**Hand-over note: robots for tending machining centres**

The customer builds machining centres and sells them as complete cells. He buys on a three-year frame contract at a fixed price and wants 1,000 robots a year: a six-axis arm on its own pedestal, with a double pneumatic gripper. One visit to the machine then takes out the finished part and leaves a blank. Operators do this by hand today.

What he needs:

- Reach of 2.85 m from the turning axis to the wrist centre, over at least 300° of turn.
- Payload of 200 kg, gripper included, centred 300 mm in front of the tool flange, because some cells will carry his own heavier tools. Tools that hang to one side ask 430 N m about the flange's axis.
- 110°/s on the three main axes; 190, 150 and 210°/s on the wrist axes.
- Positions repeated within 0.1 mm at the flange.
- First gripper: round blanks of 65 to 80 mm and blocks 125 to 140 mm across, up to 10 kg each.
- Neither arm nor work may drop if power or air fails.
- One part change every three minutes, 6,000 hours a year, for ten years, in coolant mist and wet chips.
- Tool face to ISO 9409-1-160 with M12 threads. Supply is 3 x 400 V, 24 V and air at 6 bar. The control cabinet is his.
- Concrete floor. Whatever stands still stays within 0.9 m of the turning axis.
- At most 2 t complete, for his crane.
- Any motor changed with the arm standing. Bearings and seals in stock sizes, as he promises spares for 15 years.
- Price aim: 42,000 euro without cabinet.

Our shop mills, turns, grinds, hobs gears, cuts and bends sheet, welds, paints and assembles electronics. Suppliers cover forging, iron and aluminium casting, pressure die casting, plastic and rubber moulding, extrusion, springs, stamping, sintering, heat treatment and plating.

## Design

## What 200 kg at full stretch asks of the joints

The payload weighs 1,962 N. Its centre lies 200 + 300 = 500 mm from axis 5, so axes 4 and 5 each need 1,962 × 0.5 = 981 N m for it alone.

For the reach I set axis 2 320 mm in front of the turning axis. The lower arm is 1,125 mm long. The forearm is 1,392.5 mm long and lies 200 mm above axis 3, which makes 1,407 mm in a straight line. With the lower arm at its 85° limit, the reach is 320 + 1,121 + 1,407 = 2,848 mm.

On axis 3 the payload asks 1,962 × 1.907 = 3,740 N m. With the arm's own weight I estimate 5,400 N m there and 12,700 N m on axis 2.

## Choices weighed

| Choice | Taken | Rejected, sized at the brief's limits |
|---|---|---|
| Holding up the lower arm | Spring balancer | Counterweight 0.6 m behind axis 2: 8,200 / (9.81 × 0.6) = 1.39 t, which breaks the 2 t limit. No balance: 12,700 / (270 × 0.85) = 55 N m of motor, about twice the size |
| Links | Hollow ductile iron castings | Aluminium: 70 against 170 GPa turns the lower arm's 12 mm wall into 29 mm of dearer metal. Welded plate: cutting, seams and straightening on each of 1,000 arms |
| Axes 4 and 5 | Own spur gears | Two more bought hollow reducers per arm, which would press on the price aim |
| Leads past axis 1 | Up through a hollow reducer | A loop outside at 0.45 m radius sweeps 2.7 m over 340°, among the chips |

## A spring that pulls harder as the arm leans

The balancer's can swings on two pins behind the shoulder. Its rod ends 170 mm from axis 2. Leaning the arm from upright to 85° draws the rod 179 mm against two nested springs of 131 N/mm together, so the pull rises from 25 to 49 kN. At 85° it acts on a lever of 167 mm: 49 × 0.167 = 8.2 kN m. The worst remainder is about 5,900 N m, near 30° of lean.

The outer spring's 30 mm wire then bears 8 × 31,900 × 224 / (π × 30³) = 674 MPa, or about 800 MPa with its curvature. It therefore has to be shot-peened and preset.

## Six drives

| Axis | Weight asks, N m | Motor × ratio × efficiency, N m | Reducer rating, N m |
|---|---|---|---|
| 1 | none | 26 × 210 × 0.85 = 4,640 | 4,900 |
| 2 | 5,900 | 28 × 270 × 0.85 = 6,430 | 7,000 |
| 3 | 5,400 | 26 × 270.2 × 0.85 = 5,970 | 4,900 |
| 4, 5 | 981 + wrist | 14.3 × 81.7 × 0.94 = 1,098 | own gears |
| 6 | 430 | 7 × 81 × 0.85 = 482 | 600 |

Axis 1 only accelerates. The payload alone is 200 × 3.35² = 2,240 kg m², so the 8,000 N m peak needs at least 0.54 s to reach 110°/s.

Axes 1, 2, 3 and 6 run on their reducers' own main bearings. The forearm turns in taper roller bearings of 140 and 90 mm bore. The tilting housing hangs between two of 90 mm. The forearm tube bears about 40 MPa at its lead window.

The spur trains have three stages: 17:100, 17:84 and 21:59. Their flanks are hobbed, hardened, then ground. Left as hardened, the wheels would have to be cut thin for what the quench takes up, and axes 4 and 5 would have up to 4 minutes of arc of play, or 0.23 mm over the 200 mm to the flange. Ground, the first two meshes need only 0.05 mm of play each. The last pinion runs on an eccentric axle that sets its mesh to 0.02 mm at the tightest point.

## Pedestal and turning stop

An emergency stop loads the foot with axis 2's peak of 17.0 kN m, the balancer's 8.2 and about 2.4 from the masses hanging in front of the turning axis. I take 30 kN m. Eight M24 screws on an 800 mm circle then see at most 2 × 30 / (8 × 0.4) = 18.8 kN each. Sixteen M20 anchors on 1,200 mm fasten the welded pedestal, at 2 × 30 / (16 × 0.6) = 6.3 kN each. The buyer must name his concrete before their hold can be worked out.

A pin in the base meets a block under the frame at 170.8° either way. The pin bends if the arm overruns at speed, and is replaced; whether it takes up the payload's 2,240 × 1.92² / 2 = 4,100 J and the arm's own energy has yet to be calculated.

## Two grippers for one visit

Both grippers sit side by side on a 400 mm square plate, each on a slide that a cylinder pushes. At 750 N a jaw and a friction of 0.15, each holds 2 × 750 × 0.15 = 225 N, against 98 N for 10 kg. That leaves 12.7 m/s² for acceleration; what a brake stop asks is still to be worked out.

The flat pads open from 112 to 158 mm. The vee jaws seat bars of 60 to 100 mm. Their toe inserts open to 90 mm, so an 80 mm blank enters from the front with 5 mm to spare on each side.

## Pieces, materials and processes

| Pieces | Material | Process, and what it asks |
|---|---|---|
| Base, frame, both arms, wrist, balancer housing, cap and rod eye | Ductile iron | Sand cast: draft, core openings; seats machined |
| Gear, cable, motor and board covers | Aluminium A356 | Gravity die cast: drafted walls, flat rims |
| Pedestal | Steel S235 | Cut, rolled, welded; top faced afterwards |
| Guards, brackets, hood, panels | Steel S235, DC01 | Laser cut, bent |
| Gears and pinion shafts | 16MnCr5 | Turned, hobbed, case-hardened; flanks ground |
| Pins, piston, trunnion, tool disc, rod | C45 | Turned or sawn; running faces ground or chromed |
| Stop pin, eccentric axles | 42CrMo4 | Turned |
| Stop block, mark block, toes, vee pads | C45 | Milled |
| Springs | Spring steel | Hot coiled |
| Rod's guide sleeve | Phosphor bronze | Turned |
| Gripper plate, slides, pusher brackets, fingers, flat pads, backing strips, wide jaws | Aluminium 6061-T6 | Milled; wide jaws sawn from an extruded angle |
| Hose clamp | S355 | Laser-cut strip, rolled |
| Gaskets | NBR | Die cut |

At 1,000 a year patterns and dies pay for themselves. Motors, reducers, bearings, seals, dampers, grippers, cylinders, valves and warning plates are bought.

## One harness and one hose

Power and signal sockets sit at the rear of the base, under a sheet hood. The harness rises through axis 1 and enters the lower arm beside the balancer's rod, where a bight gives the slack for axis 2. It leaves near the elbow and runs down the hollow forearm. Air and the tool's lead come out through the forearm's window to a coupling, where a sleeved hose 1,420 mm long starts. A board in the frame reads the six resolvers; another releases each brake by a button.

## Assembly and service

1. Weld the pedestal, face and drill its top, anchor it.
2. Join frame, reducer 1 and base, and set them on the pedestal's pins.
3. Fit motor 1, reducer 2 and motor 2, then the lower arm.
4. Close the balancer under a press and pin it in. Jack screws through its floor push the rod out to the eye pin.
5. Add the arm housing with its forearm, then the wrist built on the bench.
6. Pull in the harness, close the covers, glue on the warning plates, fit the gripper and fill with oil.

Each motor withdraws with its gear or pinion. An M16 screw locks axis 2 for work on its motor or the balancer. For motor 3 the harness plate comes off first and the forearm must be propped; an overhanging tool must be propped for motors 4 to 6. A forgotten prop would drop the forearm or the tool, so a warning plate beside each of these motors calls for the prop before a screw is loosened. The plates are glued to the gusset beside motor 3, the gear case above motor 4, the cable cover over motor 5 and the tilting housing round motor 6.

## Verdict on each target

| Target | Verdict |
|---|---|
| 200 kg at 300 mm | Missed as a constant load on axis 3: 5,400 N m against a reducer rating of 4,900. Cycles must keep the mean below that. To ask the buyer: will any cell work 200 kg near full stretch for longer? Axis 3 then needs axis 2's 7,000 N m reducer, 22 kg heavier and 70 mm wider. Both arms then need a wider elbow with its stops and dampers moved outward, and axis 2's load must be worked out again. With the load in line with the flange, met on axes 1 and 6, which its weight doesn't turn. Not shown on axis 2, with an estimated 5,900 of 6,430 N m, nor on 4 and 5, with 981 of 1,098 and the wrist to add: the masses must be summed from the model, and motors enlarged where they fall short |
| 430 N m at the flange | Met on axis 6: 482. To be tested on axes 4 and 5: the full 200 kg hung 0.22 m to one side asks 1,962 × √(0.5² + 0.22²) = 1,072 of their 1,098 N m, before the wrist's own weight; if that takes more than the last 26, both need larger motors |
| Reach 2.85 m; turn 300° | Met to the rounding: 2,848 mm; 340° |
| Speeds | Met in motor speed; the tightest is axis 3, at 4,954 of 5,000 rpm. To be tested when lifting 200 kg at full stretch: axis 3's 5,400 N m at 110°/s is 10.4 kW, from a 5 kW motor, and axis 2's 5,900 N m is 11.3 kW, from a 5.5 kW one, before the reducers' losses. With the wrist bent square, axis 4's 981 N m at 190°/s is 3.3 kW, from a 3 kW motor. The makers' curves must first show these torques at these speeds, or the motors that fall short must grow |
| 0.1 mm | Missed; the rest to be tested. Where the load on axis 5 changes sides, the ground meshes give, even at the last one's tightest point, 0.02 / 88.5 + 0.05 / 84 × 21/59 + 0.05 / 62.5 × 21/59 × 17/84 = 0.0005 rad, or 1.7 minutes of arc. Over 200 mm that alone uses up the 0.1 mm, and clearance in the pinions' bearings adds to it. A ground gearbox must be measured, and a way worked out to take up the play that is left |
| Blanks, 10 kg | Met for holding each kind at rest, and for changing like for like in one visit with the same jaws on both grippers. One pair of each would miss that: the flat pads close only to 112 mm and the vee jaws open only to 90 mm. Two more wide jaws and two more fingers, with their pads, backing strips and toes, therefore ship with each robot |
| Power or air failure | To be tested: every motor has a brake, and the one on axis 2 must hold 5,900 / 270 = 22 N m; check valves keep the grippers shut |
| Ten years' duty | To be tested: 1.2 million part changes; spring life needs a rig, and the lives of reducers, gears and bearings a calculation |
| Coolant and chips | To be tested; lip seals, gaskets, drain holes |
| Tool face and supplies | Met: eleven M12 threads on 160 mm; 400 V motors, 24 V brakes and valves, 6 bar grippers |
| 0.9 m circle | Met: about 0.80 m, with the air unit's lines |
| 2 t | Met: budget 1,620 kg; my sum of the pieces is nearer 1,750 kg |
| Motors changed in place | Met for motors 1 and 2; for 3 to 6 with the forearm or an overhanging tool propped |
| Stock bearings and seals | Met for the bearings; the reducers' own come with the reducer. To be confirmed for two less common seals, 90 x 110 x 7 and 40 x 90 x 10, and for the O-rings 117.3 x 3, 276 x 3.53 and 380 x 5.7 |
| 42,000 euro | Not costed, which must be done before a fixed price is agreed; served by cast links, own spur gears and the balancer's smaller shoulder drive, while ground flanks and more jaws add to it |

With this gripper, programs must keep axis 5 within 110°, where the plate nears the wrist, and axis 6 within the hose's 180°.

The model below has neither the larger reducer on axis 3 nor a way to take up the play left on axes 4 and 5. The buyer's answer on axis 3, the measured gearbox and a way to take up that play hold up its release, as do the sums left open above. The extra jaws, being more of the same pieces, aren't drawn.

design.py (build123d, millimetres) builds the pieces and their assembly, and ends with product, the parts list, where each made piece names the folder of its shop programs. Its other words: bodies: what moves as one, the first standing still; joins: how the copies of a body hold; joints: a tree, each at 0 in the pose drawn; stops: copies that meet at the end of a range; loops: pins that close a linkage; couples: gears, screws, belts and cables; springs: their two ends; cables: drawn only; order: each copy with the way it comes from, and how far; show: about six seconds of the product at work; stands: false if it is held, hung or bolted down; mounted: what a wall, door or bench holds; part_of: the larger machine; yearly: how many are made in a year; spec: the ratings, loads, sizes and flows of such a product; drives: what moves each axis; tools: tool points with their payload. Part 1 of 5:

FILE: design.py
"""Six-axis machine tending robot on a pedestal, with a double pneumatic gripper.

Each link is drawn in its own frame: x forward, y to the robot's left, z up, with the lower arm upright and the forearm level.
A point "across" an axis is (x, y) for Z, (x, z) for Y and (y, z) for X. A third number in an outline rounds that corner.
"""
import math
from collections import namedtuple
from functools import cache

from build123d import *


Facing = namedtuple("Facing", "name way level")
Seat = namedtuple("Seat", "name way level points d depth lead", defaults=(1,))
Spigot = namedtuple("Spigot", "name way level points d depth outer lead", defaults=(1,))
Holes = namedtuple("Holes", "name way level points d depth kind head sunk pitch", defaults=("drill", 0, 0, 0))
Servo = namedtuple("Servo", "side length flange pilot circle bolt shaft reach cap socket")
Reducer = namedtuple("Reducer", "outer flange spigot body back output front circle count bolt out_circle out_count out_bolt ring cord")
Gear = namedtuple("Gear", "module teeth start end thinned")
Bearing = namedtuple("Bearing", "bore outer width")
Coil = namedtuple("Coil", "outer wire coils free")


def polar(radius, angle, centre=(0, 0)):
    return centre[0] + radius * math.cos(math.radians(angle)), centre[1] + radius * math.sin(math.radians(angle))


def ring(circle, count, start=0.0, centre=(0, 0)):
    return [polar(circle / 2, start + 360 * k / count, centre) for k in range(count)]


def grid(a, b, centre=(0, 0)):
    return [(centre[0] + i * a / 2, centre[1] + j * b / 2) for i in (-1, 1) for j in (-1, 1)]


def box(a0, a1, b0, b1, radius=0):
    return [(a0, b0, radius), (a1, b0, radius), (a1, b1, radius), (a0, b1, radius)]


def sector(inner, outer, start, end, centre=(0, 0)):
    return [(*polar(radius, angle, centre), 8) for radius, angle in ((inner, start), (outer, start), (outer, end), (inner, end))]


def square(side, radius=0, centre=(0, 0)):
    return box(centre[0] - side / 2, centre[0] + side / 2, centre[1] - side / 2, centre[1] + side / 2, radius)


# ---------------------------------------------------------------- axes
PEDESTAL_H = 290
SHOULDER = (320, 780)
LOWER_ARM_L, ELBOW_RISE, FOREARM_L, FLANGE_L = 1125, 200, 1392.5, 200
POSE = (-7, -39, 49, 0, 80, -13)
RANGES = ((-170, 170), (-65, 85), (-180, 70), (-300, 300), (-130, 130), (-360, 360))
SPEEDS = (110, 110, 110, 190, 150, 210)

# ---------------------------------------------------------------- standards and fits
MIDDLE = [(0, 0)]
PITCH = {3: 0.5, 4: 0.7, 5: 0.8, 6: 1, 8: 1.25, 10: 1.5, 12: 1.75, 16: 2, 20: 2.5, 24: 3}
TAP_DRILL = {3: 2.5, 4: 3.3, 5: 4.2, 6: 5, 8: 6.8, 10: 8.5, 12: 10.2, 16: 14, 20: 17.5, 24: 21}
CLEAR = {3: 3.4, 4: 4.5, 5: 5.5, 6: 6.6, 8: 9, 10: 11, 12: 13.5, 16: 17.5, 20: 22, 24: 25}
CAP_HEAD = {3: (5.5, 2.5), 4: (7, 3), 5: (8.5, 4), 6: (10, 5), 8: (13, 6), 10: (16, 8), 12: (18, 10), 16: (24, 14), 20: (30, 17), 24: (36, 19)}  # ISO 4762: head, key
PLAY, SLIP = 0.06, 0.03  # clearance on the diameter: a spigot in its seat, a ground shank in its bore
SNUG, FIRM, SHRINK = 0.02, 0.04, 0.06  # interference on the diameter: small and thin bearing rings, larger ones, and what is warmed to go on
DOWEL_OVER = 0.015  # m6
GASKET_T, GASKET = 1.2, 1  # free and squeezed
SHIM_T, PLUG_L = 0.5, 12  # shims are picked in steps of 0.05 to set the hub bearings; the thread of a screw plug
DRAFT, RIM, BOARD_T, DRAIN_D, SPOT_FACE = 2, 16, 1.6, 6.6, 2
PLUG_PITCH, PLUG_FACE_D = 1.5, 26  # DIN 908 M12 x 1.5
ZERO_PIN_D = 6


def oil_port(name, way, level, points, depth):
    """A fine thread, with a spot face for the plug's bonded seal."""
    return Holes(name, way, level, points, 12, depth, "tap", PLUG_FACE_D, SPOT_FACE, PLUG_PITCH)


def zero_hole(axis, way, level, point, depth):
    """One of a pair: a gauge pin enters both when the axis stands at zero."""
    return Holes(f"axis {axis} zero hole", way, level, [point], ZERO_PIN_D, depth, "ream")


# ---------------------------------------------------------------- bought drives
MAIN_SERVO = Servo(174, 355, 18, 114.3, 200, 12, 28, 55, 62, 20)
TURN_SERVO, ELBOW_SERVO = MAIN_SERVO._replace(length=245), MAIN_SERVO._replace(length=285)
WRIST_SERVO = Servo(126, 215, 12, 80, 145, 8, 24, 24, 45, 14)
FLANGE_SERVO = Servo(100, 205, 10, 80, 100, 6, 16, 36, 40, 12)  # IEC 60072 flange FF100
REDUCER_2 = Reducer(395, 35, 330, 312, 66, 284, 70, 372, 32, 12, 190, 20, 16, 339.3, 5.7)
REDUCER_3 = Reducer(325, 32, 268, 254, 60, 230, 72, 303, 24, 12, 200, 33, 12, 276, 3.53)
REDUCER_6 = Reducer(186, 27, 140, 134, 43, 120, 42, 172, 8, 8, 72, 9, 10, 152, 3.53)
RATIO_1, RATIO_2, RATIO_3, RATIO_6 = 210, 270, 270.2, 81
CASE_1_SEAL = (380, 5.7)
INPUT_GAP, INPUT_WEB = 20, 8  # from a main motor's flange to its input gear; under the gear's screw
FOREARM_BEARING, HUB_BEARING, CUP_SHARE = Bearing(140, 190, 32), Bearing(90, 125, 23), 0.78  # taper rollers, in pairs back to back
FLOOR_BEARING, COVER_BEARING, PINION_BEARING, THRUST_WASHER = Bearing(20, 47, 14), Bearing(17, 40, 12), Bearing(25, 38, 30), Bearing(25.1, 42, 1)
PIVOT_BEARING, EYE_BEARING = Bearing(40, 62, 23), Bearing(40, 80, 23)
CENTRE_SEAL, FOREARM_SEAL, HUB_SEAL, WHEEL_SEAL = Bearing(110, 130, 12), Bearing(185, 210, 13), Bearing(90, 110, 7), Bearing(40, 90, 10)
OUTER_EYE_SEAL, INNER_EYE_SEAL, CIRCLIP = Bearing(50, 80, 8), Bearing(50, 72, 8), Bearing(70, 83.5, 2.5)  # DIN 472, as it lies in its groove

# ---------------------------------------------------------------- pedestal
FLOOR_D, FLOOR_BORE, FLOOR_T = 1300, 760, 25
TOP_D, TOP_BORE, TOP_T, TOP_STOCK = 1058, 600, 28, 30  # faced and drilled after welding
DRUM_D, DRUM_T = 1050, 10
DRUM_H = PEDESTAL_H - FLOOR_T - TOP_T
RIB_W, RIB_ANGLES = 130, (45, 135, 225, 315)
ANCHORS = Holes("anchor holes", "+Z", FLOOR_T, ring(1200, 16, 8.5), CLEAR[20], FLOOR_T)
FOOT_R = 400
FOOT_BOLTS = [polar(FOOT_R, a + b) for a in RIB_ANGLES for b in (-7.5, 7.5)]
GUIDE_ANGLES, GUIDE_D, GUIDE_H, GUIDE_SHANK, GUIDE_SUNK, GUIDE_LAND = (135, 315), 20, 25, 12, 15, 5  # DIN 6321, one round and one flattened
GUIDE_PINS = [polar(FOOT_R, a) for a in GUIDE_ANGLES]
AIR_AT, AIR_ANGLE = 470, 13
AIR_FEET = [(28, -20), (28, 20)]
TOP_CUTS = [
    Holes("foot threads", "+Z", TOP_T, FOOT_BOLTS, 24, TOP_T + 7, "tap"),
    Holes("guide pin holes", "+Z", TOP_T, GUIDE_PINS, GUIDE_SHANK, TOP_T + 1, "ream"),
    Holes("air bracket threads", "+Z", TOP_T, [polar(b, AIR_ANGLE + 90, polar(AIR_AT + a, AIR_ANGLE)) for a, b in AIR_FEET], 6, 12, "tap"),
]

# ---------------------------------------------------------------- base
SKIRT_Z, FOOT_T, DECK_UNDER, DECK_Z, REDUCER_1_Z = 12, 52, 195, 233, 225
BASE_PROFILE = [(0, SKIRT_Z), (352, SKIRT_Z), (348, 138, 22), (228, 152, 12), (224, 286, 3), (0, 286)]
BASE_ROOM = [(0, 0), (333, 0), (329, 120, 14), (204, 134, 20), (200, DECK_UNDER, 14), (62, DECK_UNDER), (62, DECK_Z), (201, DECK_Z, 4), (203, 300), (0, 300)]
FOOT = [(170, 170, 10), (368, 190, 15), (380, 256, 25), (340, 360, 12), (180, 352, 15)]
FOOT_PAD = box(366, 436, -82, 82, 28)
GUSSET_ANGLES = [a + b for a in RIB_ANGLES for b in (-15, 15)]
DECK_RIB_ANGLES = [s * a for s in (-1, 1) for a in range(18, 127, 18)]
TUNNEL_END, TUNNEL_W, TUNNEL_H = -440, 400, 200
STOP_R, STOP_D, STOP_BOSS_Z, STOP_SUNK, STOP_L, STOP_SCREW_Z = 300, 40, 196, 50, 208, 176
MARK_ANGLE, MARK_R, MARK_Z, MARK_H, MARK_SCREWS = 135, 234, 326, 36, [(0, -17), (0, 17)]
ZERO_1, ZERO_POST = (14, 12), box(208, 262, -2, 30, 10)  # the hole in the mark block, and the lug under it, which runs down to the deck
DECK_BOSSES, DECK_BOSS_Z = [(0, -284), (0, 284)], 190
OUTPUT_1_BOLTS = ring(296, 16, 11.25)
CASE_1_BOLTS = ring(426, 24, 7.5)
HOOD_SCREWS = [(x, y) for x in (-275, -350, -422) for y in (-172, 172)]
PANEL_SCREWS = [(y, z) for y in (-184, 184) for z in (40, 105, 170)]
BASE_CUTS = dict(
    soles=Facing("foot soles", "-Z", 0),
    hood_face=Facing("cover face", "+Z", TUNNEL_H),
    reducer=Seat("reducer 1 seat", "+Z", DECK_Z, MIDDLE, 340, DECK_Z - REDUCER_1_Z),
    stop=Seat("stop pin seat", "+Z", STOP_BOSS_Z, [(STOP_R, 0)], STOP_D, STOP_SUNK),
    washers=Seat("washer seats", "+Z", FOOT_T, FOOT_BOLTS, 46, SPOT_FACE, 0),
    feet=Holes("foot holes", "-Z", 0, FOOT_BOLTS, CLEAR[24], FOOT_T),
    heads=Seat("reducer screw face", "-Z", DECK_UNDER, MIDDLE, 324, SPOT_FACE, 0),
    drains=Holes("drain holes", "+Z", DECK_Z, ring(362, 8), DRAIN_D, DECK_Z - DECK_UNDER + 1),
    pins=Holes("guide pin holes", "-Z", 0, GUIDE_PINS, GUIDE_D, FOOT_T + 1, "ream"),
    output=Holes("reducer screw holes", "-Z", DECK_UNDER + SPOT_FACE, OUTPUT_1_BOLTS, CLEAR[16], REDUCER_1_Z - DECK_UNDER),
    keeper=Holes("stop pin keeper", "+Y", 46, [(STOP_R, STOP_SCREW_Z)], 12, 32, "tap"),
    eye=Holes("hose eye thread", "+Z", FOOT_T, [polar(FOOT_R + 22, 45)], 10, 16, "tap"),
    bosses=Holes("accessory threads", "+Z", DECK_BOSS_Z, DECK_BOSSES, 12, 20, "tap"),
    hood=Holes("cover threads", "+Z", TUNNEL_H, HOOD_SCREWS, 6, 11, "tap"),
    panel=Holes("connector plate threads", "-X", TUNNEL_END, PANEL_SCREWS, 6, 14, "tap"),
    holders=Holes("cable holder threads", "-Z", 139, [(-250, -26), (-250, 34)], 10, 15, "tap"),
    zero=zero_hole(1, "+Z", BASE_PROFILE[-1][1] - 4, polar(ZERO_1[0], MARK_ANGLE + 90, polar(MARK_R + ZERO_1[1], MARK_ANGLE)), 12),
)
HOOD_T, HOOD_W, HOOD_TONGUE_W, HOOD_FRONT, HOOD_STEP, HOOD_END, HOOD_DROP = 3, 410, 390, -255, TUNNEL_END + 15, -725, 175
HOOD_WINDOW = box(45 - HOOD_DROP, -30, HOOD_END + 18, HOOD_END + 120, 8)
PANEL_T, POWER_AT, SIGNAL_AT, SWITCH_AT, BULKHEAD_AT = 4, (-70, 100), (40, 75), (40, 140), (135, 100)
POWER_SCREWS, SIGNAL_SCREWS = grid(110, 32), grid(32, 32)
PANEL_CUTS = [
    Holes("socket threads", "+Z", PANEL_T, grid(110, 32, POWER_AT) + grid(32, 32, SIGNAL_AT) + grid(32, 32, SWITCH_AT), 4, PANEL_T + 2, "tap"),
    Holes("air bulkhead thread", "+Z", PANEL_T, [BULKHEAD_AT], 10, PANEL_T + 4, "tap"),
    Holes("earth thread", "+Z", PANEL_T, [(-70, 45)], 6, PANEL_T + 3, "tap"),
]
AIR_T, AIR_W, AIR_H, AIR_PORT = 5, 76, 150, (33, 88)
AIR_FOLD = [(0, AIR_H), (0, 0), (45, 0)]
AIR_SCREWS = [(-24, 132), (24, 132)]

# ---------------------------------------------------------------- frame
FRAME_Z, APRON_Z, FLOOR_Z, MOTOR_1_Z, KERB_Z = 360, 374, 398, 404, 440
MOTOR_1_AT = polar(145, 82)
MOTOR_2_Y, REDUCER_2_Y, SHROUD_Y, BOX_Y = 30, -90, -140, 255
PIVOT, PIVOT_D, BALANCER_Y, EAR_T, EAR_GAP = (-290, 670), 44, -215, 35, 340
EAR_FACES = (BALANCER_Y + EAR_GAP / 2 + EAR_T, BALANCER_Y - EAR_GAP / 2 - EAR_T)
KERB_CORNER, KERB_ANGLE = (-62, BOX_Y), 223
APRON = [(270, 60), (270, BOX_Y - 5), (130, BOX_Y - 5), (130, BOX_Y), (*KERB_CORNER, 20), (*polar(388, KERB_ANGLE, KERB_CORNER), 8), (-330, -34), (150, -34)]
UPRIGHT = [(SHROUD_Y, 228, 296), (-88, 236, 306), (-36, 231, 310), (16, 213, 311), (68, 186, 309), (120, 150, 303), (172, 104, 292)]  # y, radius round axis 2, x of the toe
FLANK = [(120, 340), (300, 340), (300, 1100), (63, 1100), (63, 650, 160), (166, 440, 40), (166, 410, 30), (120, 358)]
UPRIGHT_WALL = 15
SHOULDER_ROOM = [(0, -150), (160, -150), (160, -52), (210, -52, 12), (188, 6, 12), (32, 6), (32, 50), (0, 50)]
MOTOR_2_RECESS = [(168, 660, 25), (462, 660, 25), (478, 938, 150), (162, 938, 145)]
SIDE_POCKET = [(338, 478, 10), (462, 644, 10), (338, 644, 10)]
BOARD_BOX = [(122, 378, 25), (272, 380, 60), (333, 426, 40), (333, 560, 200), (310, 652, 24), (165, 652, 40), (122, 570, 120)]
BOARD_COVER_SCREWS = [(150, 386.5), (325, 455), (300, 640), (185, 644), (130, 530), (255, 388)]
LOCK_LUG = [(245, 985), (310, 1060, 30), (378, 1056, 30), (425, 965)]
FRONT_BOSS = [(-137, 546, 594), (-88, 548, 600), (-44, 546, 606), (-20, 537, 609), (-6, 510, 611), (2, 455, 613)]  # y, x of its face, z of its lower edge
BOSS_BLEND = 50
FRONT_STOP, REAR_STOP, DAMPER_WAY_Y = -38, (152, 185), -100  # stop faces and a root, about axis 2 from forward, and the dampers' way
CRADLE_Z, CRADLE_WALL, CRADLE_SIDES = 470, 14, (EAR_FACES[0] - 3, EAR_FACES[1] + 3)
CRADLE = [(CRADLE_SIDES[1], APRON_Z + 2, 195), (CRADLE_SIDES[0], APRON_Z + 2, 20), (CRADLE_SIDES[0], 900, 20), (CRADLE_SIDES[1], 900, 20)]
CRADLE_BED = box(BALANCER_Y - EAR_GAP / 2, BALANCER_Y + EAR_GAP / 2, CRADLE_Z, 1100, 160)
EAR = [(-348, 340, 20), (-118, 340, 20), (-140, 500, 120), (-266, 713, 41), (-332, 713, 41)]
CRADLE_ROOM_Z, CRADLE_CORE_HOLES, CRADLE_CORE_D = 545, [(-258, 424), (-132, 424)], 44
SPINE, SPINE_Y = [(-150, 380), (-82, 380), (-82, 600, 110), (175, 600), (175, 880), (45, 880, 140), (-150, 685, 110), (-270, 685), (-240, 600), (-150, 480)], (-37, -17)
TROUGH = [(APRON_Z + 1, -222, 84, 182), (400, -292, 100, 205), (430, -338, 109, 217), (460, -364, 113, 222)]  # z, y at the cradle, x of the bow, x at the upright
TROUGH_BOW, HOLDER_2_Z = (-222, -252, -267, -273), 440
EAR_HOLES, SPINE_HOLES = [(-285, 600)], [(-104, 490), (-110, 640)]
BUSH_X, BUSH_AT, BUSH_D = 116, (-40, 475), 60  # where the harness enters the board box
LOCK_R = 256  # of the screw that locks axis 2 while its motor or the balancer is changed
ZERO_2_ANGLE = 93
GUARD_T, GUARD_R, GUARD_Z = 4, 4, (402, 660)
GUARD_FOLD = [polar(335, KERB_ANGLE, KERB_CORNER), KERB_CORNER, (118, BOX_Y)]
GUARD_SCREWS = [(x, 424) for x in (-30, 30, 90)]
CABLE_BRACKET, TIE_HOLES, BRACKET_BOLT = [(-58, 406, 6), (116, 406, 6), (116, 622, 6), (72, 622, 6)], [(84, 604), (104, 604)], [(90, 577)]
STOP_BLOCK_SCREWS, STOP_BLOCK_DOWELS = [(-STOP_R - 13, 0), (-STOP_R + 13, 0)], [(-STOP_R, -17), (-STOP_R, 17)]
PIVOT_CIRCLE = 62
PIVOT_SCREWS = ring(PIVOT_CIRCLE, 4, 45)
FRAME_CUTS = dict(
    sole=Facing("reducer 1 face", "-Z", FRAME_Z),
    recess=Seat("reducer 1 recess", "-Z", FRAME_Z, MIDDLE, 370, 8),
    seal=Seat("centre seal seat", "-Z", FRAME_Z + 8, MIDDLE, CENTRE_SEAL.outer, CENTRE_SEAL.width),
    case_1=Holes("reducer 1 threads", "-Z", FRAME_Z, CASE_1_BOLTS, 12, 25, "tap"),
    pad=Facing("motor 1 face", "+Z", MOTOR_1_Z),
    pilot_1=Seat("motor 1 pilot", "+Z", MOTOR_1_Z, [MOTOR_1_AT], MAIN_SERVO.pilot, 6),
    motor_1=Holes("motor 1 threads", "+Z", MOTOR_1_Z, ring(MAIN_SERVO.circle, 4, 45, MOTOR_1_AT), 12, 20, "tap"),
    shroud=Seat("reducer 2 recess", "-Y", SHROUD_Y, [SHOULDER], 404, REDUCER_2_Y - SHROUD_Y),
    spigot=Seat("reducer 2 seat", "-Y", REDUCER_2_Y, [SHOULDER], REDUCER_2.spigot, 14),
    case_2=Holes("reducer 2 threads", "-Y", REDUCER_2_Y, ring(REDUCER_2.circle, REDUCER_2.count, 0, SHOULDER), 12, 28, "tap"),
    flange=Seat("motor 2 face", "+Y", MOTOR_2_Y + 3, [SHOULDER], 226, 3, 0),
    pilot_2=Seat("motor 2 pilot", "+Y", MOTOR_2_Y, [SHOULDER], MAIN_SERVO.pilot, 6),
    motor_2=Holes("motor 2 threads", "+Y", MOTOR_2_Y, ring(MAIN_SERVO.circle, 4, 45, SHOULDER), 12, 20, "tap"),
    rim=Facing("board box rim", "+Y", BOX_Y + 4),
    cover=Holes("board cover threads", "+Y", BOX_Y + 4, BOARD_COVER_SCREWS, 6, 13, "tap"),
    left_ear=Facing("left ear", "+Y", EAR_FACES[0]),
    right_ear=Facing("right ear", "-Y", EAR_FACES[1]),
    left_pivot=Seat("left pivot bore", "+Y", EAR_FACES[0], [PIVOT], PIVOT_D, EAR_T + 1),
    right_pivot=Seat("right pivot bore", "-Y", EAR_FACES[1], [PIVOT], PIVOT_D, EAR_T + 1),
    left_pin=Holes("left pin threads", "+Y", EAR_FACES[0], ring(PIVOT_CIRCLE, 4, 45, PIVOT), 8, 15, "tap"),
    right_pin=Holes("right pin threads", "-Y", EAR_FACES[1], ring(PIVOT_CIRCLE, 4, 45, PIVOT), 8, 15, "tap"),
    lock=Holes("service lock thread", "+Y", -55, [polar(LOCK_R, 85, SHOULDER)], 16, 48, "tap"),
    zero=zero_hole(2, "+Y", -55, polar(LOCK_R, ZERO_2_ANGLE, SHOULDER), 44),
    guard=Holes("guard threads", "+Y", BOX_Y, GUARD_SCREWS, 6, 17, "tap"),
    block=Holes("stop block threads", "-Z", APRON_Z, STOP_BLOCK_SCREWS, 12, 28, "tap"),
    dowels=Holes("stop block dowel holes", "-Z", APRON_Z, STOP_BLOCK_DOWELS, 10, 16, "ream"),
    oil=oil_port("oil plug thread", "+Y", MOTOR_2_Y + 3, [polar(134, a, SHOULDER) for a in (55, 100)], 31),
    sump=oil_port("axis 2 oil drain", "+Y", 15, [(353, 596)], 28),
    filler=oil_port("axis 1 oil filler", "+Z", FLOOR_Z, [(-125, 40)], 35),
    breather=Holes("board box breather", "+X", 333, [(205, 626)], 12, 40, "tap", pitch=PLUG_PITCH),
    holder=Holes("cable holder thread", "+Z", HOLDER_2_Z, [(70, -160)], 10, 15, "tap"),
    tooling=Holes("spine tooling holes", "+Y", SPINE_Y[1], SPINE_HOLES, DRAIN_D, 21),
    left_tooling=Holes("left tooling holes", "+Y", CRADLE_SIDES[0], EAR_HOLES, DRAIN_D, EAR_T + 4),
    right_tooling=Holes("right tooling holes", "-Y", CRADLE_SIDES[1], EAR_HOLES, DRAIN_D, EAR_T + 4),
    drains=Holes("drain holes", "+Z", FLOOR_Z + 5, [(-250, 35), (-226, 66), (-110, -212), (-85, -220)], DRAIN_D, FLOOR_Z + 5 - APRON_Z),
)
BOARD_COVER_Y = BOX_Y + 4 + GASKET
BOARD_COVER_H, BUTTONS_AT, BUTTON_PITCH = 16, (168, 490), 18
BUTTONS = [(0, BUTTON_PITCH * (k - 2.5)) for k in range(6)]
BRAKE_BOARD, BRAKE_BOARD_HOLES = (48, 150), [(a, b) for a in (-18, 18) for b in (-54, 0, 54)]
MEASURING_BOARD, MEASURING_BOARD_HOLES, MEASURING_AT = (96, 136), grid(84, 124), (248, 545)
RESOLVER_PLUGS, LINK_PLUG, BATTERY_PLUG, BRAKE_PLUG = [(x, y) for y in (-22, -36, -50) for x in (-18, 18)], (-18, 56), (0, -61), (0, -67)
BATTERY_AT, BATTERY_HOLES = (250, 440), [(-42, 0), (42, 0)]
BOARD_BOSSES = [(at[0] + a, at[1] + b) for at, holes in ((BUTTONS_AT, BRAKE_BOARD_HOLES), (MEASURING_AT, MEASURING_BOARD_HOLES), (BATTERY_AT, BATTERY_HOLES)) for a, b in holes]
BOARD_COVER_CUTS = dict(
    rim=Facing("rim and bosses", "+Z", 0),
    boards=Holes("board threads", "+Z", 0, BOARD_BOSSES, 3, 8, "tap"),
    screws=Holes("screw holes", "-Z", -BOARD_COVER_H, BOARD_COVER_SCREWS, CLEAR[6], BOARD_COVER_H, head=11, sunk=8),
    buttons=Holes("button holes", "+Z", 0, [(BUTTONS_AT[0] + a, BUTTONS_AT[1] + b) for a, b in BUTTONS], 14, BOARD_COVER_H),
    plug=Holes("plug thread", "-Z", -BOARD_COVER_H, [(178, 606)], 12, PLUG_L + 4, "tap", pitch=PLUG_PITCH),
)

# ---------------------------------------------------------------- lower arm
ARM_FACE_Y, ARM_PARTING_Y, ARM_WALL = -150, -280, 12
ELBOW = (0, LOWER_ARM_L)
ARM_ROWS = [(20, -120, 200, -312), (130, -92, 240, -318), (260, -84, 242, -330), (450, -94, 220, -346), (650, -108, 192, -358), (850, -124, 168, -366), (1000, -138, 154, -368), (1115, -146, 146, -366)]  # z, rear, front, outer side
LOWER_HUB_Y, UPPER_HUB_Y, ELBOW_FACE_Y = -325, -375, -252
LOWER_WEB_Y, UPPER_WEB_Y = -188, -290
LOWER_HUB = [(0, ARM_FACE_Y + 2), (204, ARM_FACE_Y + 2, 8), (210, ARM_PARTING_Y), (207, LOWER_HUB_Y, 24), (0, LOWER_HUB_Y)]
UPPER_HUB = [(0, ELBOW_FACE_Y + 2), (160, ELBOW_FACE_Y + 2, 6), (162, ARM_PARTING_Y), (158, UPPER_HUB_Y, 20), (0, UPPER_HUB_Y)]
LOWER_HUB_ROOM = [(0, -135), (56, -135), (56, LOWER_WEB_Y - 3), (140, LOWER_WEB_Y - 3, 10), (160, -166, 10), (191, -166, 10), (193, -309, 14), (114, -309), (114, -340), (0, -340)]
UPPER_HUB_ROOM = [(0, -240), (56, -240), (56, UPPER_WEB_Y - 3), (146, UPPER_WEB_Y - 3, 10), (144, -359, 10), (114, -359), (114, -390), (0, -390)]
ARM_WINDOWS, ARM_WINDOW_D = [(38, 518), (25, 716)], 86
ARM_BOSSES = ring(194, 4, 50, ARM_WINDOWS[0])
EYE_R = 170
EYE_AT = polar(EYE_R, 190)
EYE_GAP, EYE_PAD_D, ROD_SLOT = 50, 52, 58
ROD_WAY, ROD_WAY_END_R, SCREW_LAND_D = [(-60, 150), (-125, 215), (-240, 100), (-240, -130), (-120, -232), (-5, -225), (-5, -130)], 28, 220
RIM_PAD = box(-100, 100, -215, -176)  # thickens the hub's rim round the slot's lower end
DAMPER_H = 42
SHOULDER_DAMPERS, SHOULDER_ABUTMENT = [polar(265, a) for a in (54, 80)], sector(241, 290, 59.2, 74.8)
ELBOW_DAMPERS, LEDGE_Y = [polar(189, a, ELBOW) for a in (56, 86)], -195  # on a crest on the upper hub
ELBOW_CREST, ELBOW_ABUTMENT = [(*polar(r, a, ELBOW), c) for r, a, c in ((145, 32, 8), (220, 50, 25), (232, 71, 150), (220, 92, 25), (145, 110, 8), (152, 71, 8))], sector(168, 214, 62.8, 79.2, ELBOW)
ELBOW_GAP_R, TERRACE_Z, TERRACE_Y = 202, 868, -168  # room for the elbow's drum and its stops; the step under the pads
ELBOW_PADS = [box(58, 108, 884, 930, 6), box(-4, 48, 880, 921, 6), box(-78, -18, 880, 923, 6)]
PAD_STEP_Y, PAD_TOP_Y, PAD_STEP, PLATE_PAD = -150, -134, 5, box(-72, 112, 776, 858, 8)
EXIT_ANGLE, EXIT_Y, EXIT_R = 125, -326, 167  # where the harness leaves the upper hub
ZERO_3 = (188, 252)  # radius and angle about axis 3
HUB_COVER_D, HUB_COVER_T, HUB_COVER_SCREWS, GROMMET_D = 264, 3, ring(246, 6, 30), 54
ARM_VENTS = [(-70, 958), (70, 958), (0, 940)]
LOWER_ARM_CUTS = dict(
    lower_seat=Seat("reducer 2 seat", "+Y", ARM_FACE_Y + 2, MIDDLE, REDUCER_2.output, 12),
    upper_seat=Seat("reducer 3 seat", "+Y", ELBOW_FACE_Y + 2, [ELBOW], REDUCER_3.output, 12),
    lower_cover=Seat("lower cover seat", "-Y", LOWER_HUB_Y, MIDDLE, HUB_COVER_D + 2, 3, 0),
    upper_cover=Seat("upper cover seat", "-Y", UPPER_HUB_Y, [ELBOW], HUB_COVER_D + 2, 3, 0),
    lower_web=Seat("lower screw face", "-Y", LOWER_WEB_Y - 3, MIDDLE, 222, 3, 0),
    upper_web=Seat("upper screw face", "-Y", UPPER_WEB_Y - 3, [ELBOW], 222, 3, 0),
    pin_head=Seat("eye pin recess", "-Y", LOWER_HUB_Y, [EYE_AT], 54, 55, 0),
    pin=Holes("eye pin bore", "-Y", LOWER_HUB_Y + 55, [EYE_AT], EYE_BEARING.bore, 123, "bore"),
    inner_lug=Facing("inner lug", "-Y", BALANCER_Y + EYE_GAP / 2),
    outer_lug=Facing("outer lug", "+Y", BALANCER_Y - EYE_GAP / 2),
    keeper=Holes("eye pin keeper", "-X", -209, [(LOWER_HUB_Y + 37.9, EYE_AT[1])], 10, 20, "tap"),
    lock=Holes("service lock hole", "+Y", ARM_FACE_Y + 4 + DAMPER_H, [polar(LOCK_R, 67)], CLEAR[16], 60),  # takes an M16 x 120 with axis 2 at -18
    zero_2=zero_hole(2, "+Y", ARM_FACE_Y, polar(LOCK_R, ZERO_2_ANGLE), 8),
    zero_3=zero_hole(3, "+Y", ELBOW_FACE_Y, polar(*ZERO_3, ELBOW), 9),
    holder=Holes("cable holder thread", "+Y", -336, ARM_WINDOWS[1:], 10, 13, "tap"),
    earth=Holes("earth thread", "-Y", LOWER_WEB_Y, [(0, -70)], 6, 15, "tap"),
    lower_screws=Holes("reducer 2 screw holes", "-Y", LOWER_WEB_Y, ring(REDUCER_2.out_circle, REDUCER_2.out_count), CLEAR[16], 28),
    upper_screws=Holes("reducer 3 screw holes", "-Y", UPPER_WEB_Y, ring(REDUCER_3.out_circle, REDUCER_3.out_count, 0, ELBOW), CLEAR[12], 28),
    lower_threads=Holes("lower cover threads", "-Y", LOWER_HUB_Y + 3, HUB_COVER_SCREWS, 6, 16, "tap"),
    upper_threads=Holes("upper cover threads", "-Y", UPPER_HUB_Y + 3, ring(246, 6, 30, ELBOW), 6, 16, "tap"),
    bosses=Holes("accessory threads", "+Y", ARM_FACE_Y + 9, ARM_BOSSES, 8, 12, "tap"),
    shoulder_dampers=Holes("axis 2 damper threads", "+Y", ARM_FACE_Y + 4, SHOULDER_DAMPERS, 10, 20, "tap"),
    elbow_dampers=Holes("axis 3 damper threads", "+Y", LEDGE_Y, ELBOW_DAMPERS, 10, 20, "tap"),
    drains=Holes("drain holes", "+Y", ARM_FACE_Y + 2, [(100, -140), (165, 40), (-20, 175), (-60, -160)], DRAIN_D, 22),
    drains_out=Holes("outer drain holes", "-Y", LOWER_HUB_Y, [(100, -140), (165, 40), (-20, 175), (-60, -160)], DRAIN_D, 22),
    vents=Holes("vent holes", "+Y", ELBOW_FACE_Y, ARM_VENTS, DRAIN_D, 20),
    vents_out=Holes("outer vent holes", "-Y", -369, ARM_VENTS, DRAIN_D, 20),
)

# ---------------------------------------------------------------- balancer
CAN_END, CAN_FLOOR, CAN_SEAT, CAN_MOUTH, CAN_FRONT, CAN_NOSE, CAN_R, TRUNNION_Y = -298, -278, 302, 306, 322, 330, 148, EAR_GAP / 2 - 2
CAN_PROFILE = [(0, CAN_END), (40, CAN_END), (96, CAN_END + 2, 30), (CAN_R - 6, -268, 40), (CAN_R, -200, 400), (CAN_R, CAN_MOUTH), (0, CAN_MOUTH)]
CAN_ROOM = [(0, CAN_END - 15), (22, CAN_END - 15), (22, CAN_FLOOR), (98, CAN_FLOOR, 20), (131, -261, 8), (137, -200, 200), (137, 255, 20), (129.5, 275, 20), (129.5, CAN_MOUTH + 15), (0, CAN_MOUTH + 15)]
CAP_CIRCLE, CAP_PILOT, CAP_PLAY, CORE_PLUG = 279, 264, 0.3, Bearing(0, 50, 10)  # DIN 443
CAP_SCREWS, SLEEVE_SCREWS, SLEEVE_D, ROD_D = ring(CAP_CIRCLE, 12, 15), ring(92, 4, 45), 70, 50  # each cap screw bears 4.1 kN of the springs' force
CAN_CUTS = dict(
    mouth=Facing("cap face", "+X", CAN_MOUTH),
    pilot=Seat("cap recess", "+X", CAN_MOUTH, MIDDLE, CAP_PILOT, CAN_MOUTH - CAN_SEAT + 1, 0.5),
    cap=Holes("cap threads", "+X", CAN_MOUTH, CAP_SCREWS, 8, 18, "tap"),
    plug=Seat("core plug seat", "-X", CAN_END, MIDDLE, CORE_PLUG.outer - FIRM, CORE_PLUG.width, 0.5),
    jacks=Holes("jack screw threads", "-X", CAN_END, ring(128, 4, 45), 16, CAN_FLOOR - CAN_END + 4, "tap"),  # M16 screws take the springs' load off the pins
    left=Seat("left bearing seat", "+Y", TRUNNION_Y, MIDDLE, PIVOT_BEARING.outer - FIRM, PIVOT_BEARING.width),
    right=Seat("right bearing seat", "-Y", -TRUNNION_Y, MIDDLE, PIVOT_BEARING.outer - FIRM, PIVOT_BEARING.width),
    left_relief=Seat("left bearing relief", "+Y", TRUNNION_Y - PIVOT_BEARING.width, MIDDLE, 55, 1, 0),
    right_relief=Seat("right bearing relief", "-Y", PIVOT_BEARING.width - TRUNNION_Y, MIDDLE, 55, 1, 0),
)
CAP_H, CAP_T, CAP_STEP = CAN_NOSE - CAN_SEAT, CAN_FRONT - CAN_SEAT, 3  # the step centres the inner spring
CAP_PROFILE = [(0, -CAP_STEP), (CAN_R + 0.5, -CAP_STEP), (CAN_R, CAP_T, 5), (56, CAP_T, 3), (55, CAP_H), (0, CAP_H)]
CAP_ROOM = box(0, SLEEVE_D / 2 - 4, -15, CAP_H + 15)
CAP_CUTS = dict(
    seat=Spigot("spring seat", "-Z", -CAP_STEP, MIDDLE, 141, CAP_STEP, 2 * CAN_R + 4, 0),
    pilot=Spigot("pilot", "-Z", 0, MIDDLE, CAP_PILOT - CAP_PLAY, CAN_MOUTH - CAN_SEAT, 2 * CAN_R + 4, 0.5),
    nose=Facing("nose", "+Z", CAP_H),
    sleeve=Seat("sleeve bore", "+Z", CAP_H, MIDDLE, SLEEVE_D, CAP_STEP + CAP_H + 0.5),
    threads=Holes("sleeve threads", "+Z", CAP_H, SLEEVE_SCREWS, 8, 16, "tap"),
    screws=Holes("screw holes", "+Z", CAP_T, CAP_SCREWS, CLEAR[8], CAP_T - 3, head=20, sunk=6),
    vents=Holes("vent holes", "+Z", CAP_T, ring(128, 6), DRAIN_D, CAP_T + 4),
)
EYE_NECK, EYE_W, ROD_L, ROD_SEAT, ROD_THREAD, ROD_FLATS, ROD_FLATS_L = 90, 45, 585, 15, 24, 46, 14
PISTON_FACE, PISTON_HEAD_Z, PISTON_STEP = EYE_NECK + ROD_L + ROD_SEAT, -2, 5
PISTON_PROFILE = [(20, -27), (82, -27), (127, -18), (128, -17), (128, -1), (127, 0), (95, 0), (95, PISTON_STEP - 1), (94, PISTON_STEP), (69, PISTON_STEP), (69, 21), (68, 22),
                  (26, 22), (25.03, 21), (25.03, ROD_SEAT), (12.5, ROD_SEAT), (12.5, PISTON_HEAD_Z), (19, PISTON_HEAD_Z), (19, -26)]
SLEEVE_PROFILE = [(26, -100), (34, -100), (SLEEVE_D / 2 - PLAY / 2, -99), (SLEEVE_D / 2 - PLAY / 2, 0), (54, 0), (54, 11), (53, 12), (26, 12), (25.04, 11), (25.04, -99)]
# Together 131 N/mm: 25 kN with the arm upright, 34 kN at 45 degrees and 49 kN at 85 degrees.
# The wire then bears 345, 465 and 675 MPa (410, 550 and 800 with its curvature), and 760 MPa when solid.
OUTER_SPRING, INNER_SPRING = Coil(254, 30, 8.5, 732), Coil(186, 22, 12, 732)  # peeled 51CrV4 bar at 48 HRC, shot-peened and preset to these lengths
CIRCLIP_GROOVE = 2.65
EYE, EYE_ROOM = [(0, 0, 52), (-EYE_NECK, 0, 26)], box(0, 32, -EYE_W / 2 - 10, EYE_W / 2 + 10)
EYE_CUTS = dict(
    front=Facing("bearing side", "+Z", EYE_W / 2),
    back=Facing("shoulder side", "-Z", -EYE_W / 2),
    neck=Facing("neck", "-X", -EYE_NECK),
    seat=Seat("bearing seat", "+Z", EYE_W / 2, MIDDLE, EYE_BEARING.outer - SHRINK, (EYE_W + EYE_BEARING.width) / 2),
    way=Seat("shoulder bore", "-Z", -EYE_W / 2, MIDDLE, INNER_EYE_SEAL.outer, (EYE_W - EYE_BEARING.width) / 2 + 0.5),
    stud=Holes("stud thread", "-X", -EYE_NECK, MIDDLE, ROD_THREAD, 32, "tap"),
    nipple=Holes("grease nipple thread", "+Y", EYE[0][2], MIDDLE, 6, 14, "tap"),  # over the groove in the bearing's outer ring
)
ROD_CUTS = [Holes("eye thread", "+Z", ROD_L, MIDDLE, ROD_THREAD, 46, "tap"), Holes("piston thread", "-Z", 0, MIDDLE, ROD_THREAD, 48, "tap")]
PIN_R = (PIVOT_BEARING.bore + FIRM) / 2
PIVOT_PIN_PROFILE = [(0, -8), (38, -8), (39, -7), (39, 0), ((PIVOT_D - PLAY) / 2, 0), ((PIVOT_D - PLAY) / 2, EAR_T + 2), (PIN_R, EAR_T + 2), (PIN_R, 58), (19, 59), (0, 59)]
PIVOT_PIN_CUTS = [Holes("screw holes", "-Z", -8, PIVOT_SCREWS, CLEAR[8], 8)]
EYE_PIN_R = (EYE_BEARING.bore + FIRM) / 2
EYE_PIN_PROFILE = [(0, -12), (24, -12), (25, -11), (25, 0), (EYE_PIN_R, 0), (EYE_PIN_R, 114.5), (19, 116), (0, 116)]
EYE_PIN_CUTS = [Holes("puller thread", "-Z", -12, MIDDLE, 12, 20, "tap")]
SPACER_R, SPACER_END = OUTER_EYE_SEAL.bore / 2, EYE_GAP / 2 - 0.1
EYE_SPACER_PROFILE = [(20.1, EYE_BEARING.width / 2), (SPACER_R - 1, EYE_BEARING.width / 2), (SPACER_R, EYE_BEARING.width / 2 + 2), (SPACER_R, SPACER_END - 0.5), (SPACER_R - 0.5, SPACER_END), (21, SPACER_END), (20.1, SPACER_END - 1)]
STOP_PIN_PROFILE = [(0, 0), (19, 0), (19.9, 1), (19.9, STOP_L - 3), (17, STOP_L), (0, STOP_L)]
STOP_PIN_CUTS = [Holes("keeper hole", "+Y", STOP_D / 2, [(0, STOP_SCREW_Z - STOP_BOSS_Z + STOP_SUNK)], 13, STOP_D)]

# ---------------------------------------------------------------- spur gearbox of axes 4 and 5, measured up from its floor
# The output pinion's root bears 320 MPa at the rated torque and 720 MPa at the peak; its flanks 1150 and 1720 MPa.
# Its axle is an eccentric, turned until the mesh has 0.02 of play at its tightest.
# The flanks are ground after hardening, so that the other two meshes need only 0.05 of play
OUTPUT_WHEEL, OUTPUT_PINION = Gear(3, 59, 2, 34, 0.03), Gear(3, 21, 1, 35, 0.01)
MIDDLE_WHEEL, MIDDLE_PINION = Gear(2, 84, 36, 56, 0.03), Gear(2, 17, 35, 57, 0.02)
INPUT_WHEEL, MOTOR_PINION = Gear(1.25, 100, 6, 22, 0.03), Gear(1.25, 17, 5, 23, 0.02)
PRESSURE_ANGLE, THROW, END_FLOAT = 25, 0.2, 0.4
MIDDLE_BORE, INPUT_BORE = 54, 28  # the wheels are shrunk on: 750 and 900 N m without their keys, against peaks of 870 and 180
KEY_W, KEY_H, KEY_L, KEY_SUNK, KEYWAY, OUTPUT_KEY_Z, MIDDLE_KEY_Z = 8, 7, 16, 4, 3.3, 46, 20  # DIN 6885
FLOOR_T_GEARS, SEAM, COVER_BEARING_Z, COVER_TOP, HUB_END, HUB_BORE = 20, 27, 58, 75, -27, 44
COVER_H = COVER_TOP - SEAM
HUB_BEARING_Z, HUB_SEAL_Z, HUB_BOSS_D, HUB_BOSS_Z, HUB_WAY = -7, -16.5, 144, 10, 98
HUB_SHOULDER = HUB_BEARING_Z + HUB_BEARING.width
PINION_BEARING_Z = (-1, PINION_BEARING.width - 1)
PINION_START, PINION_END = PINION_BEARING_Z[0], PINION_BEARING_Z[1] + PINION_BEARING.width
AXLE_FOOT_D, AXLE_TOP_D, AXLE_START, AXLE_END, AXLE_BOSS_Z, AXLE_SCREW_Z = 48, 24, -10, 70, -28, 60
AXLE_COLLAR, WASHER_Z = PINION_START - END_FLOAT / 2, PINION_END + END_FLOAT / 2
AXLE_NECK = WASHER_Z + THRUST_WASHER.width
STAGES = ((OUTPUT_WHEEL, OUTPUT_PINION), (MIDDLE_WHEEL, MIDDLE_PINION), (INPUT_WHEEL, MOTOR_PINION))
TRAIN_4_ANGLES, TRAIN_5_ANGLES = (-11, 48, -82), (180, 180, 180)
HUB_SCREWS = ring(68, 8, 22.5)
HUB_DOWELS = ring(68, 2)
HUB_R, FLOOR_JOURNAL_R, COVER_JOURNAL_R, AXLE_R = ((bearing.bore + SNUG) / 2 for bearing in (HUB_BEARING, FLOOR_BEARING, COVER_BEARING, PINION_BEARING))
MIDDLE_SEAT_R, INPUT_SEAT_R, PINION_BORE_R = (MIDDLE_BORE + SHRINK) / 2, (INPUT_BORE + SHRINK) / 2, (PINION_BEARING.outer - SNUG) / 2
WHEEL_SEAL_Z = OUTPUT_WHEEL.end - WHEEL_SEAL.width


def tip(gear):
    return gear.module * (gear.teeth + 2) / 2


def blank(gear):
    return [(tip(gear), gear.start), (tip(gear), gear.end)]


def train(angles):
    """The centres of the output wheel, the two shafts and the motor."""
    centres = [(0, 0)]
    for (wheel, pinion), angle in zip(STAGES, angles):
        centres.append(polar(wheel.module * (wheel.teeth + pinion.teeth) / 2, angle, centres[-1]))
    return centres


def axle_seat(centres):
    """The eccentric's throw stands square to the line of centres, in the middle of its adjustment."""
    (a0, b0), (a1, b1) = centres[:2]
    return polar(THROW, math.degrees(math.atan2(b1 - b0, a1 - a0)) + 90, (a1, b1))


TRAIN_4, TRAIN_5 = train(TRAIN_4_ANGLES), train(TRAIN_5_ANGLES)
HUB_PROFILE = [(HUB_BORE / 2, HUB_END), (44, HUB_END), (HUB_R, HUB_END + 2)]
OUTPUT_WHEEL_PROFILE = [*HUB_PROFILE, (HUB_R, OUTPUT_WHEEL.start), *blank(OUTPUT_WHEEL), (46, OUTPUT_WHEEL.end), (WHEEL_SEAL.outer / 2, OUTPUT_WHEEL.end - 1), (WHEEL_SEAL.outer / 2, WHEEL_SEAL_Z), (HUB_BORE / 2, WHEEL_SEAL_Z)]
TRUNNION_PROFILE = [*HUB_PROFILE, (HUB_R, HUB_SHOULDER), (52, HUB_SHOULDER), (52, WHEEL_SEAL_Z - 1), (51, WHEEL_SEAL_Z), (24, WHEEL_SEAL_Z), (HUB_BORE / 2, WHEEL_SEAL_Z - 2)]
HUB_SCREW_HOLES = Holes("screw holes", "+Z", WHEEL_SEAL_Z, HUB_SCREWS, CLEAR[10], WHEEL_SEAL_Z - HUB_END, head=17, sunk=10.5)
HUB_DOWEL_HOLES = Holes("dowel holes", "-Z", HUB_END, HUB_DOWELS, 8, 12, "ream")
WHEEL_DISH = Spigot("dish for the bearing", "-Z", OUTPUT_WHEEL.start, MIDDLE, 2 * HUB_R, HUB_SHOULDER - OUTPUT_WHEEL.start, HUB_BOSS_D + 10, 0)
OUTPUT_PINION_PROFILE = [(19.5, PINION_START), (23, PINION_START), (23, OUTPUT_PINION.start), *blank(OUTPUT_PINION), (MIDDLE_SEAT_R, OUTPUT_PINION.end), (MIDDLE_SEAT_R, 56), (26.5, 57), (23, 57),
                         (23, PINION_END), (19.5, PINION_END), (PINION_BORE_R, PINION_END - 0.5), (PINION_BORE_R, PINION_START + 0.5)]
MIDDLE_PINION_PROFILE = [(0, -13.5), (9.5, -13.5), (FLOOR_JOURNAL_R, -12.5), (FLOOR_JOURNAL_R, 0), (12.5, 0), (12.5, 5), (13.5, 5), (INPUT_SEAT_R, INPUT_WHEEL.start), (INPUT_SEAT_R, MIDDLE_PINION.start),
                         *blank(MIDDLE_PINION), (11.5, MIDDLE_PINION.end), (11.5, COVER_BEARING_Z), (COVER_JOURNAL_R, COVER_BEARING_Z), (COVER_JOURNAL_R, 68.5), (8, 69.5), (0, 69.5)]
MIDDLE_WHEEL_PROFILE = [(27.8, OUTPUT_PINION.end), (30, OUTPUT_PINION.end), (31, MIDDLE_WHEEL.start), *blank(MIDDLE_WHEEL), (27.5, MIDDLE_WHEEL.end), (MIDDLE_BORE / 2, 55.5), (MIDDLE_BORE / 2, 35.8)]
INPUT_WHEEL_PROFILE = [(14.5, INPUT_WHEEL.start), *blank(INPUT_WHEEL), (23, INPUT_WHEEL.end), (23, 34), (22, MIDDLE_PINION.start), (14.8, MIDDLE_PINION.start), (INPUT_BORE / 2, 34.2), (INPUT_BORE / 2, 6.5)]
AXLE_FOOT_R, AXLE_TOP_R = (AXLE_FOOT_D - SLIP / 2) / 2, (AXLE_TOP_D - SLIP / 2) / 2
AXLE_PROFILE = [(0, AXLE_START), (23.5, AXLE_START), (AXLE_FOOT_R, AXLE_START + 0.5), (AXLE_FOOT_R, AXLE_COLLAR), (AXLE_TOP_R, AXLE_COLLAR), (AXLE_TOP_R, AXLE_END - 1), (11.5, AXLE_END), (0, AXLE_END)]
ECCENTRIC_PROFILE = [(0, AXLE_COLLAR), (AXLE_R, AXLE_COLLAR), (AXLE_R, WASHER_Z + 0.3), (AXLE_R - 0.25, AXLE_NECK - 0.2), (0, AXLE_NECK - 0.2)]
AXLE_CUTS = dict(
    screw=Holes("screw hole", "-Z", AXLE_START, MIDDLE, CLEAR[8], AXLE_SCREW_Z - AXLE_START),
    head=Holes("screw head's hole", "+Z", AXLE_END, MIDDLE, CLEAR[8], 14, head=14, sunk=AXLE_END - AXLE_SCREW_Z),
    spanner=Holes("hook spanner hole", "+X", AXLE_TOP_D / 2, [(0, 66.5)], 3, 6),
)
SHANK_D, SHANK_END, SHAFT_END, CROSS_PIN_Z = 14, -26, 4, -6
CROSS_PIN_HOLE = Holes("cross pin hole", "+X", SHANK_D / 2, [(0, CROSS_PIN_Z)], 5, SHANK_D + 1, "ream")
MOTOR_PINION_PROFILE = [(0, SHANK_END), (6.5, SHANK_END), ((SHANK_D - SLIP) / 2, SHANK_END + 1.5), ((SHANK_D - SLIP) / 2, SHAFT_END), (9, SHAFT_END), (9, MOTOR_PINION.start), *blank(MOTOR_PINION), (0, MOTOR_PINION.end)]
TUBE_SEAT_D, TUBE_SCREWS = 42, ring(58, 3)
CABLE_TUBE_PROFILE = [(18.5, 0), (19.3, 0), (WHEEL_SEAL.bore / 2, 2), (WHEEL_SEAL.bore / 2, 52), ((TUBE_SEAT_D + SHRINK) / 2, 53), ((TUBE_SEAT_D + SHRINK) / 2, COVER_TOP),
                      (35, COVER_TOP), (35, COVER_TOP + 4), (34, COVER_TOP + 5), (20, COVER_TOP + 5), (18, COVER_TOP + 3), (18, 1)]
CABLE_TUBE_CUTS = [Holes("screw holes", "+Z", COVER_TOP + 5, TUBE_SCREWS, CLEAR[4], 5)]

# ---------------------------------------------------------------- arm housing
BARREL = (0, ELBOW_RISE)
MOTOR_3_Y, REDUCER_3_Y, COLLAR_X, GEARS_4_X = -100, -190, 150, -305
FOREARM_BEARING_X, FOREARM_SEAL_X = 98, 136

BARREL_PROFILE = [(0, -295), (118, -295), (104, -240, 120), (104, 78, 30), (111, 94, 12), (111, COLLAR_X), (0, COLLAR_X)]
BARREL_ROOM = [(0, COLLAR_X + 15), (88, COLLAR_X + 15), (88, -272, 20), (54, -280), (53, -284), (HUB_WAY / 2, -284), (HUB_WAY / 2, -330), (0, -330)]
ELBOW_DRUM = [(0, REDUCER_3_Y), (164, REDUCER_3_Y), (163, -155, 14), (124, -106, 30), (0, -106)]
ELBOW_ROOM = [(0, -205), (130, -205), (129.5, -128, 3), (32, -126), (32, -90), (0, -90)]
NECK_ROWS = [(30, -120, 120, -143, -112), (120, -130, 124, -135, -98), (200, -170, 128, -116, -62), (262, -190, 120, -85, -46)]  # z, rear, front, right, left
GEAR_CASE = [(0, -12, 122), (222, -74, 60), (244, 56, 48), (180, 55, 88), (0, 12, 122)]  # circles about the forearm's axis
CASE_SCREWS = [(-114, 0), (20, -126), (140, -126)] + [polar(GEAR_CASE[k][2] - RIM / 2, angle, GEAR_CASE[k]) for k, angle in ((0, 228), (1, -50), (2, 0), (3, 60), (3, 92), (4, 95), (4, 135))]
CASE_DOWELS, CASE_PLUGS = [(80, -126), polar(40, 45, GEAR_CASE[2])], [(60, 85), (60, -75)]
ELBOW_STOPS, ELBOW_STOP_R = ((164, 188), (228, 204)), 197  # face and root of the two lugs behind the drum
DRAIN_LUG, GUSSET_HOLES = (-84, -121), [(-85, 0), (-50, 45)]
HOUSING_PADS = [(x, y) for x in (-190, 120) for y in (-40, 40)]
BARREL_BOSSES = [(100, [(-85, 245), (-30, 245)]), (78, [(-85, 280), (-30, 280)])]  # y of their tops, and places
HARNESS_PLATE_Y, HARNESS_TONGUE_Y, HARNESS_SHELF_Z, HARNESS_SHELF_X, HARNESS_PLATE_T = 108, 191, 94, (-62, -8), 3
HARNESS_FOLD = [(HARNESS_PLATE_Y, 212), (HARNESS_PLATE_Y, HARNESS_SHELF_Z), (HARNESS_TONGUE_Y, HARNESS_SHELF_Z), (HARNESS_TONGUE_Y, -80)]
HARNESS_FOOT = [(HARNESS_SHELF_X[1], 172, 8), (-150, 172, 8), (-150, 114, 8), (HARNESS_SHELF_X[0], 114, 4)]
HARNESS_TONGUE = [(HARNESS_SHELF_X[0], 68, 8), (10, -70, 8), (40, -70, 8), (58, -22, 8), (58, 40, 8), (HARNESS_SHELF_X[1], 72, 8)]
HARNESS_PLATE_SCREWS, TAG_AT, HARNESS_TIE_AT = [(-50, ELBOW_RISE - 40), (-20, ELBOW_RISE - 40)], (46, -16), (24, -60)
TIE_W, TIE_T, TIE_SPAN, TIE_HOLE_D = 3.6, 1.2, 44, 4
HARNESS_TIES = [(x, z + rise) for x, z in (TAG_AT, HARNESS_TIE_AT) for rise in (0, TIE_SPAN)]
ZERO_4, ZERO_LUG_D = (0, -121), 20  # under the collars of housing and tube


def lifted(points):
    return [(a, b + ELBOW_RISE, *rest) for a, b, *rest in points]


def hub_cuts(way, floor, sign, centre=(0, 0)):
    return dict(
        hub=Seat("hub bearing seat", way, floor + sign * HUB_BOSS_Z, [centre], HUB_BEARING.outer - FIRM, HUB_BOSS_Z - HUB_BEARING_Z),
        seal=Seat("hub seal seat", way, floor + sign * HUB_BEARING_Z, [centre], HUB_SEAL.outer, HUB_BEARING_Z - HUB_SEAL_Z),
    )
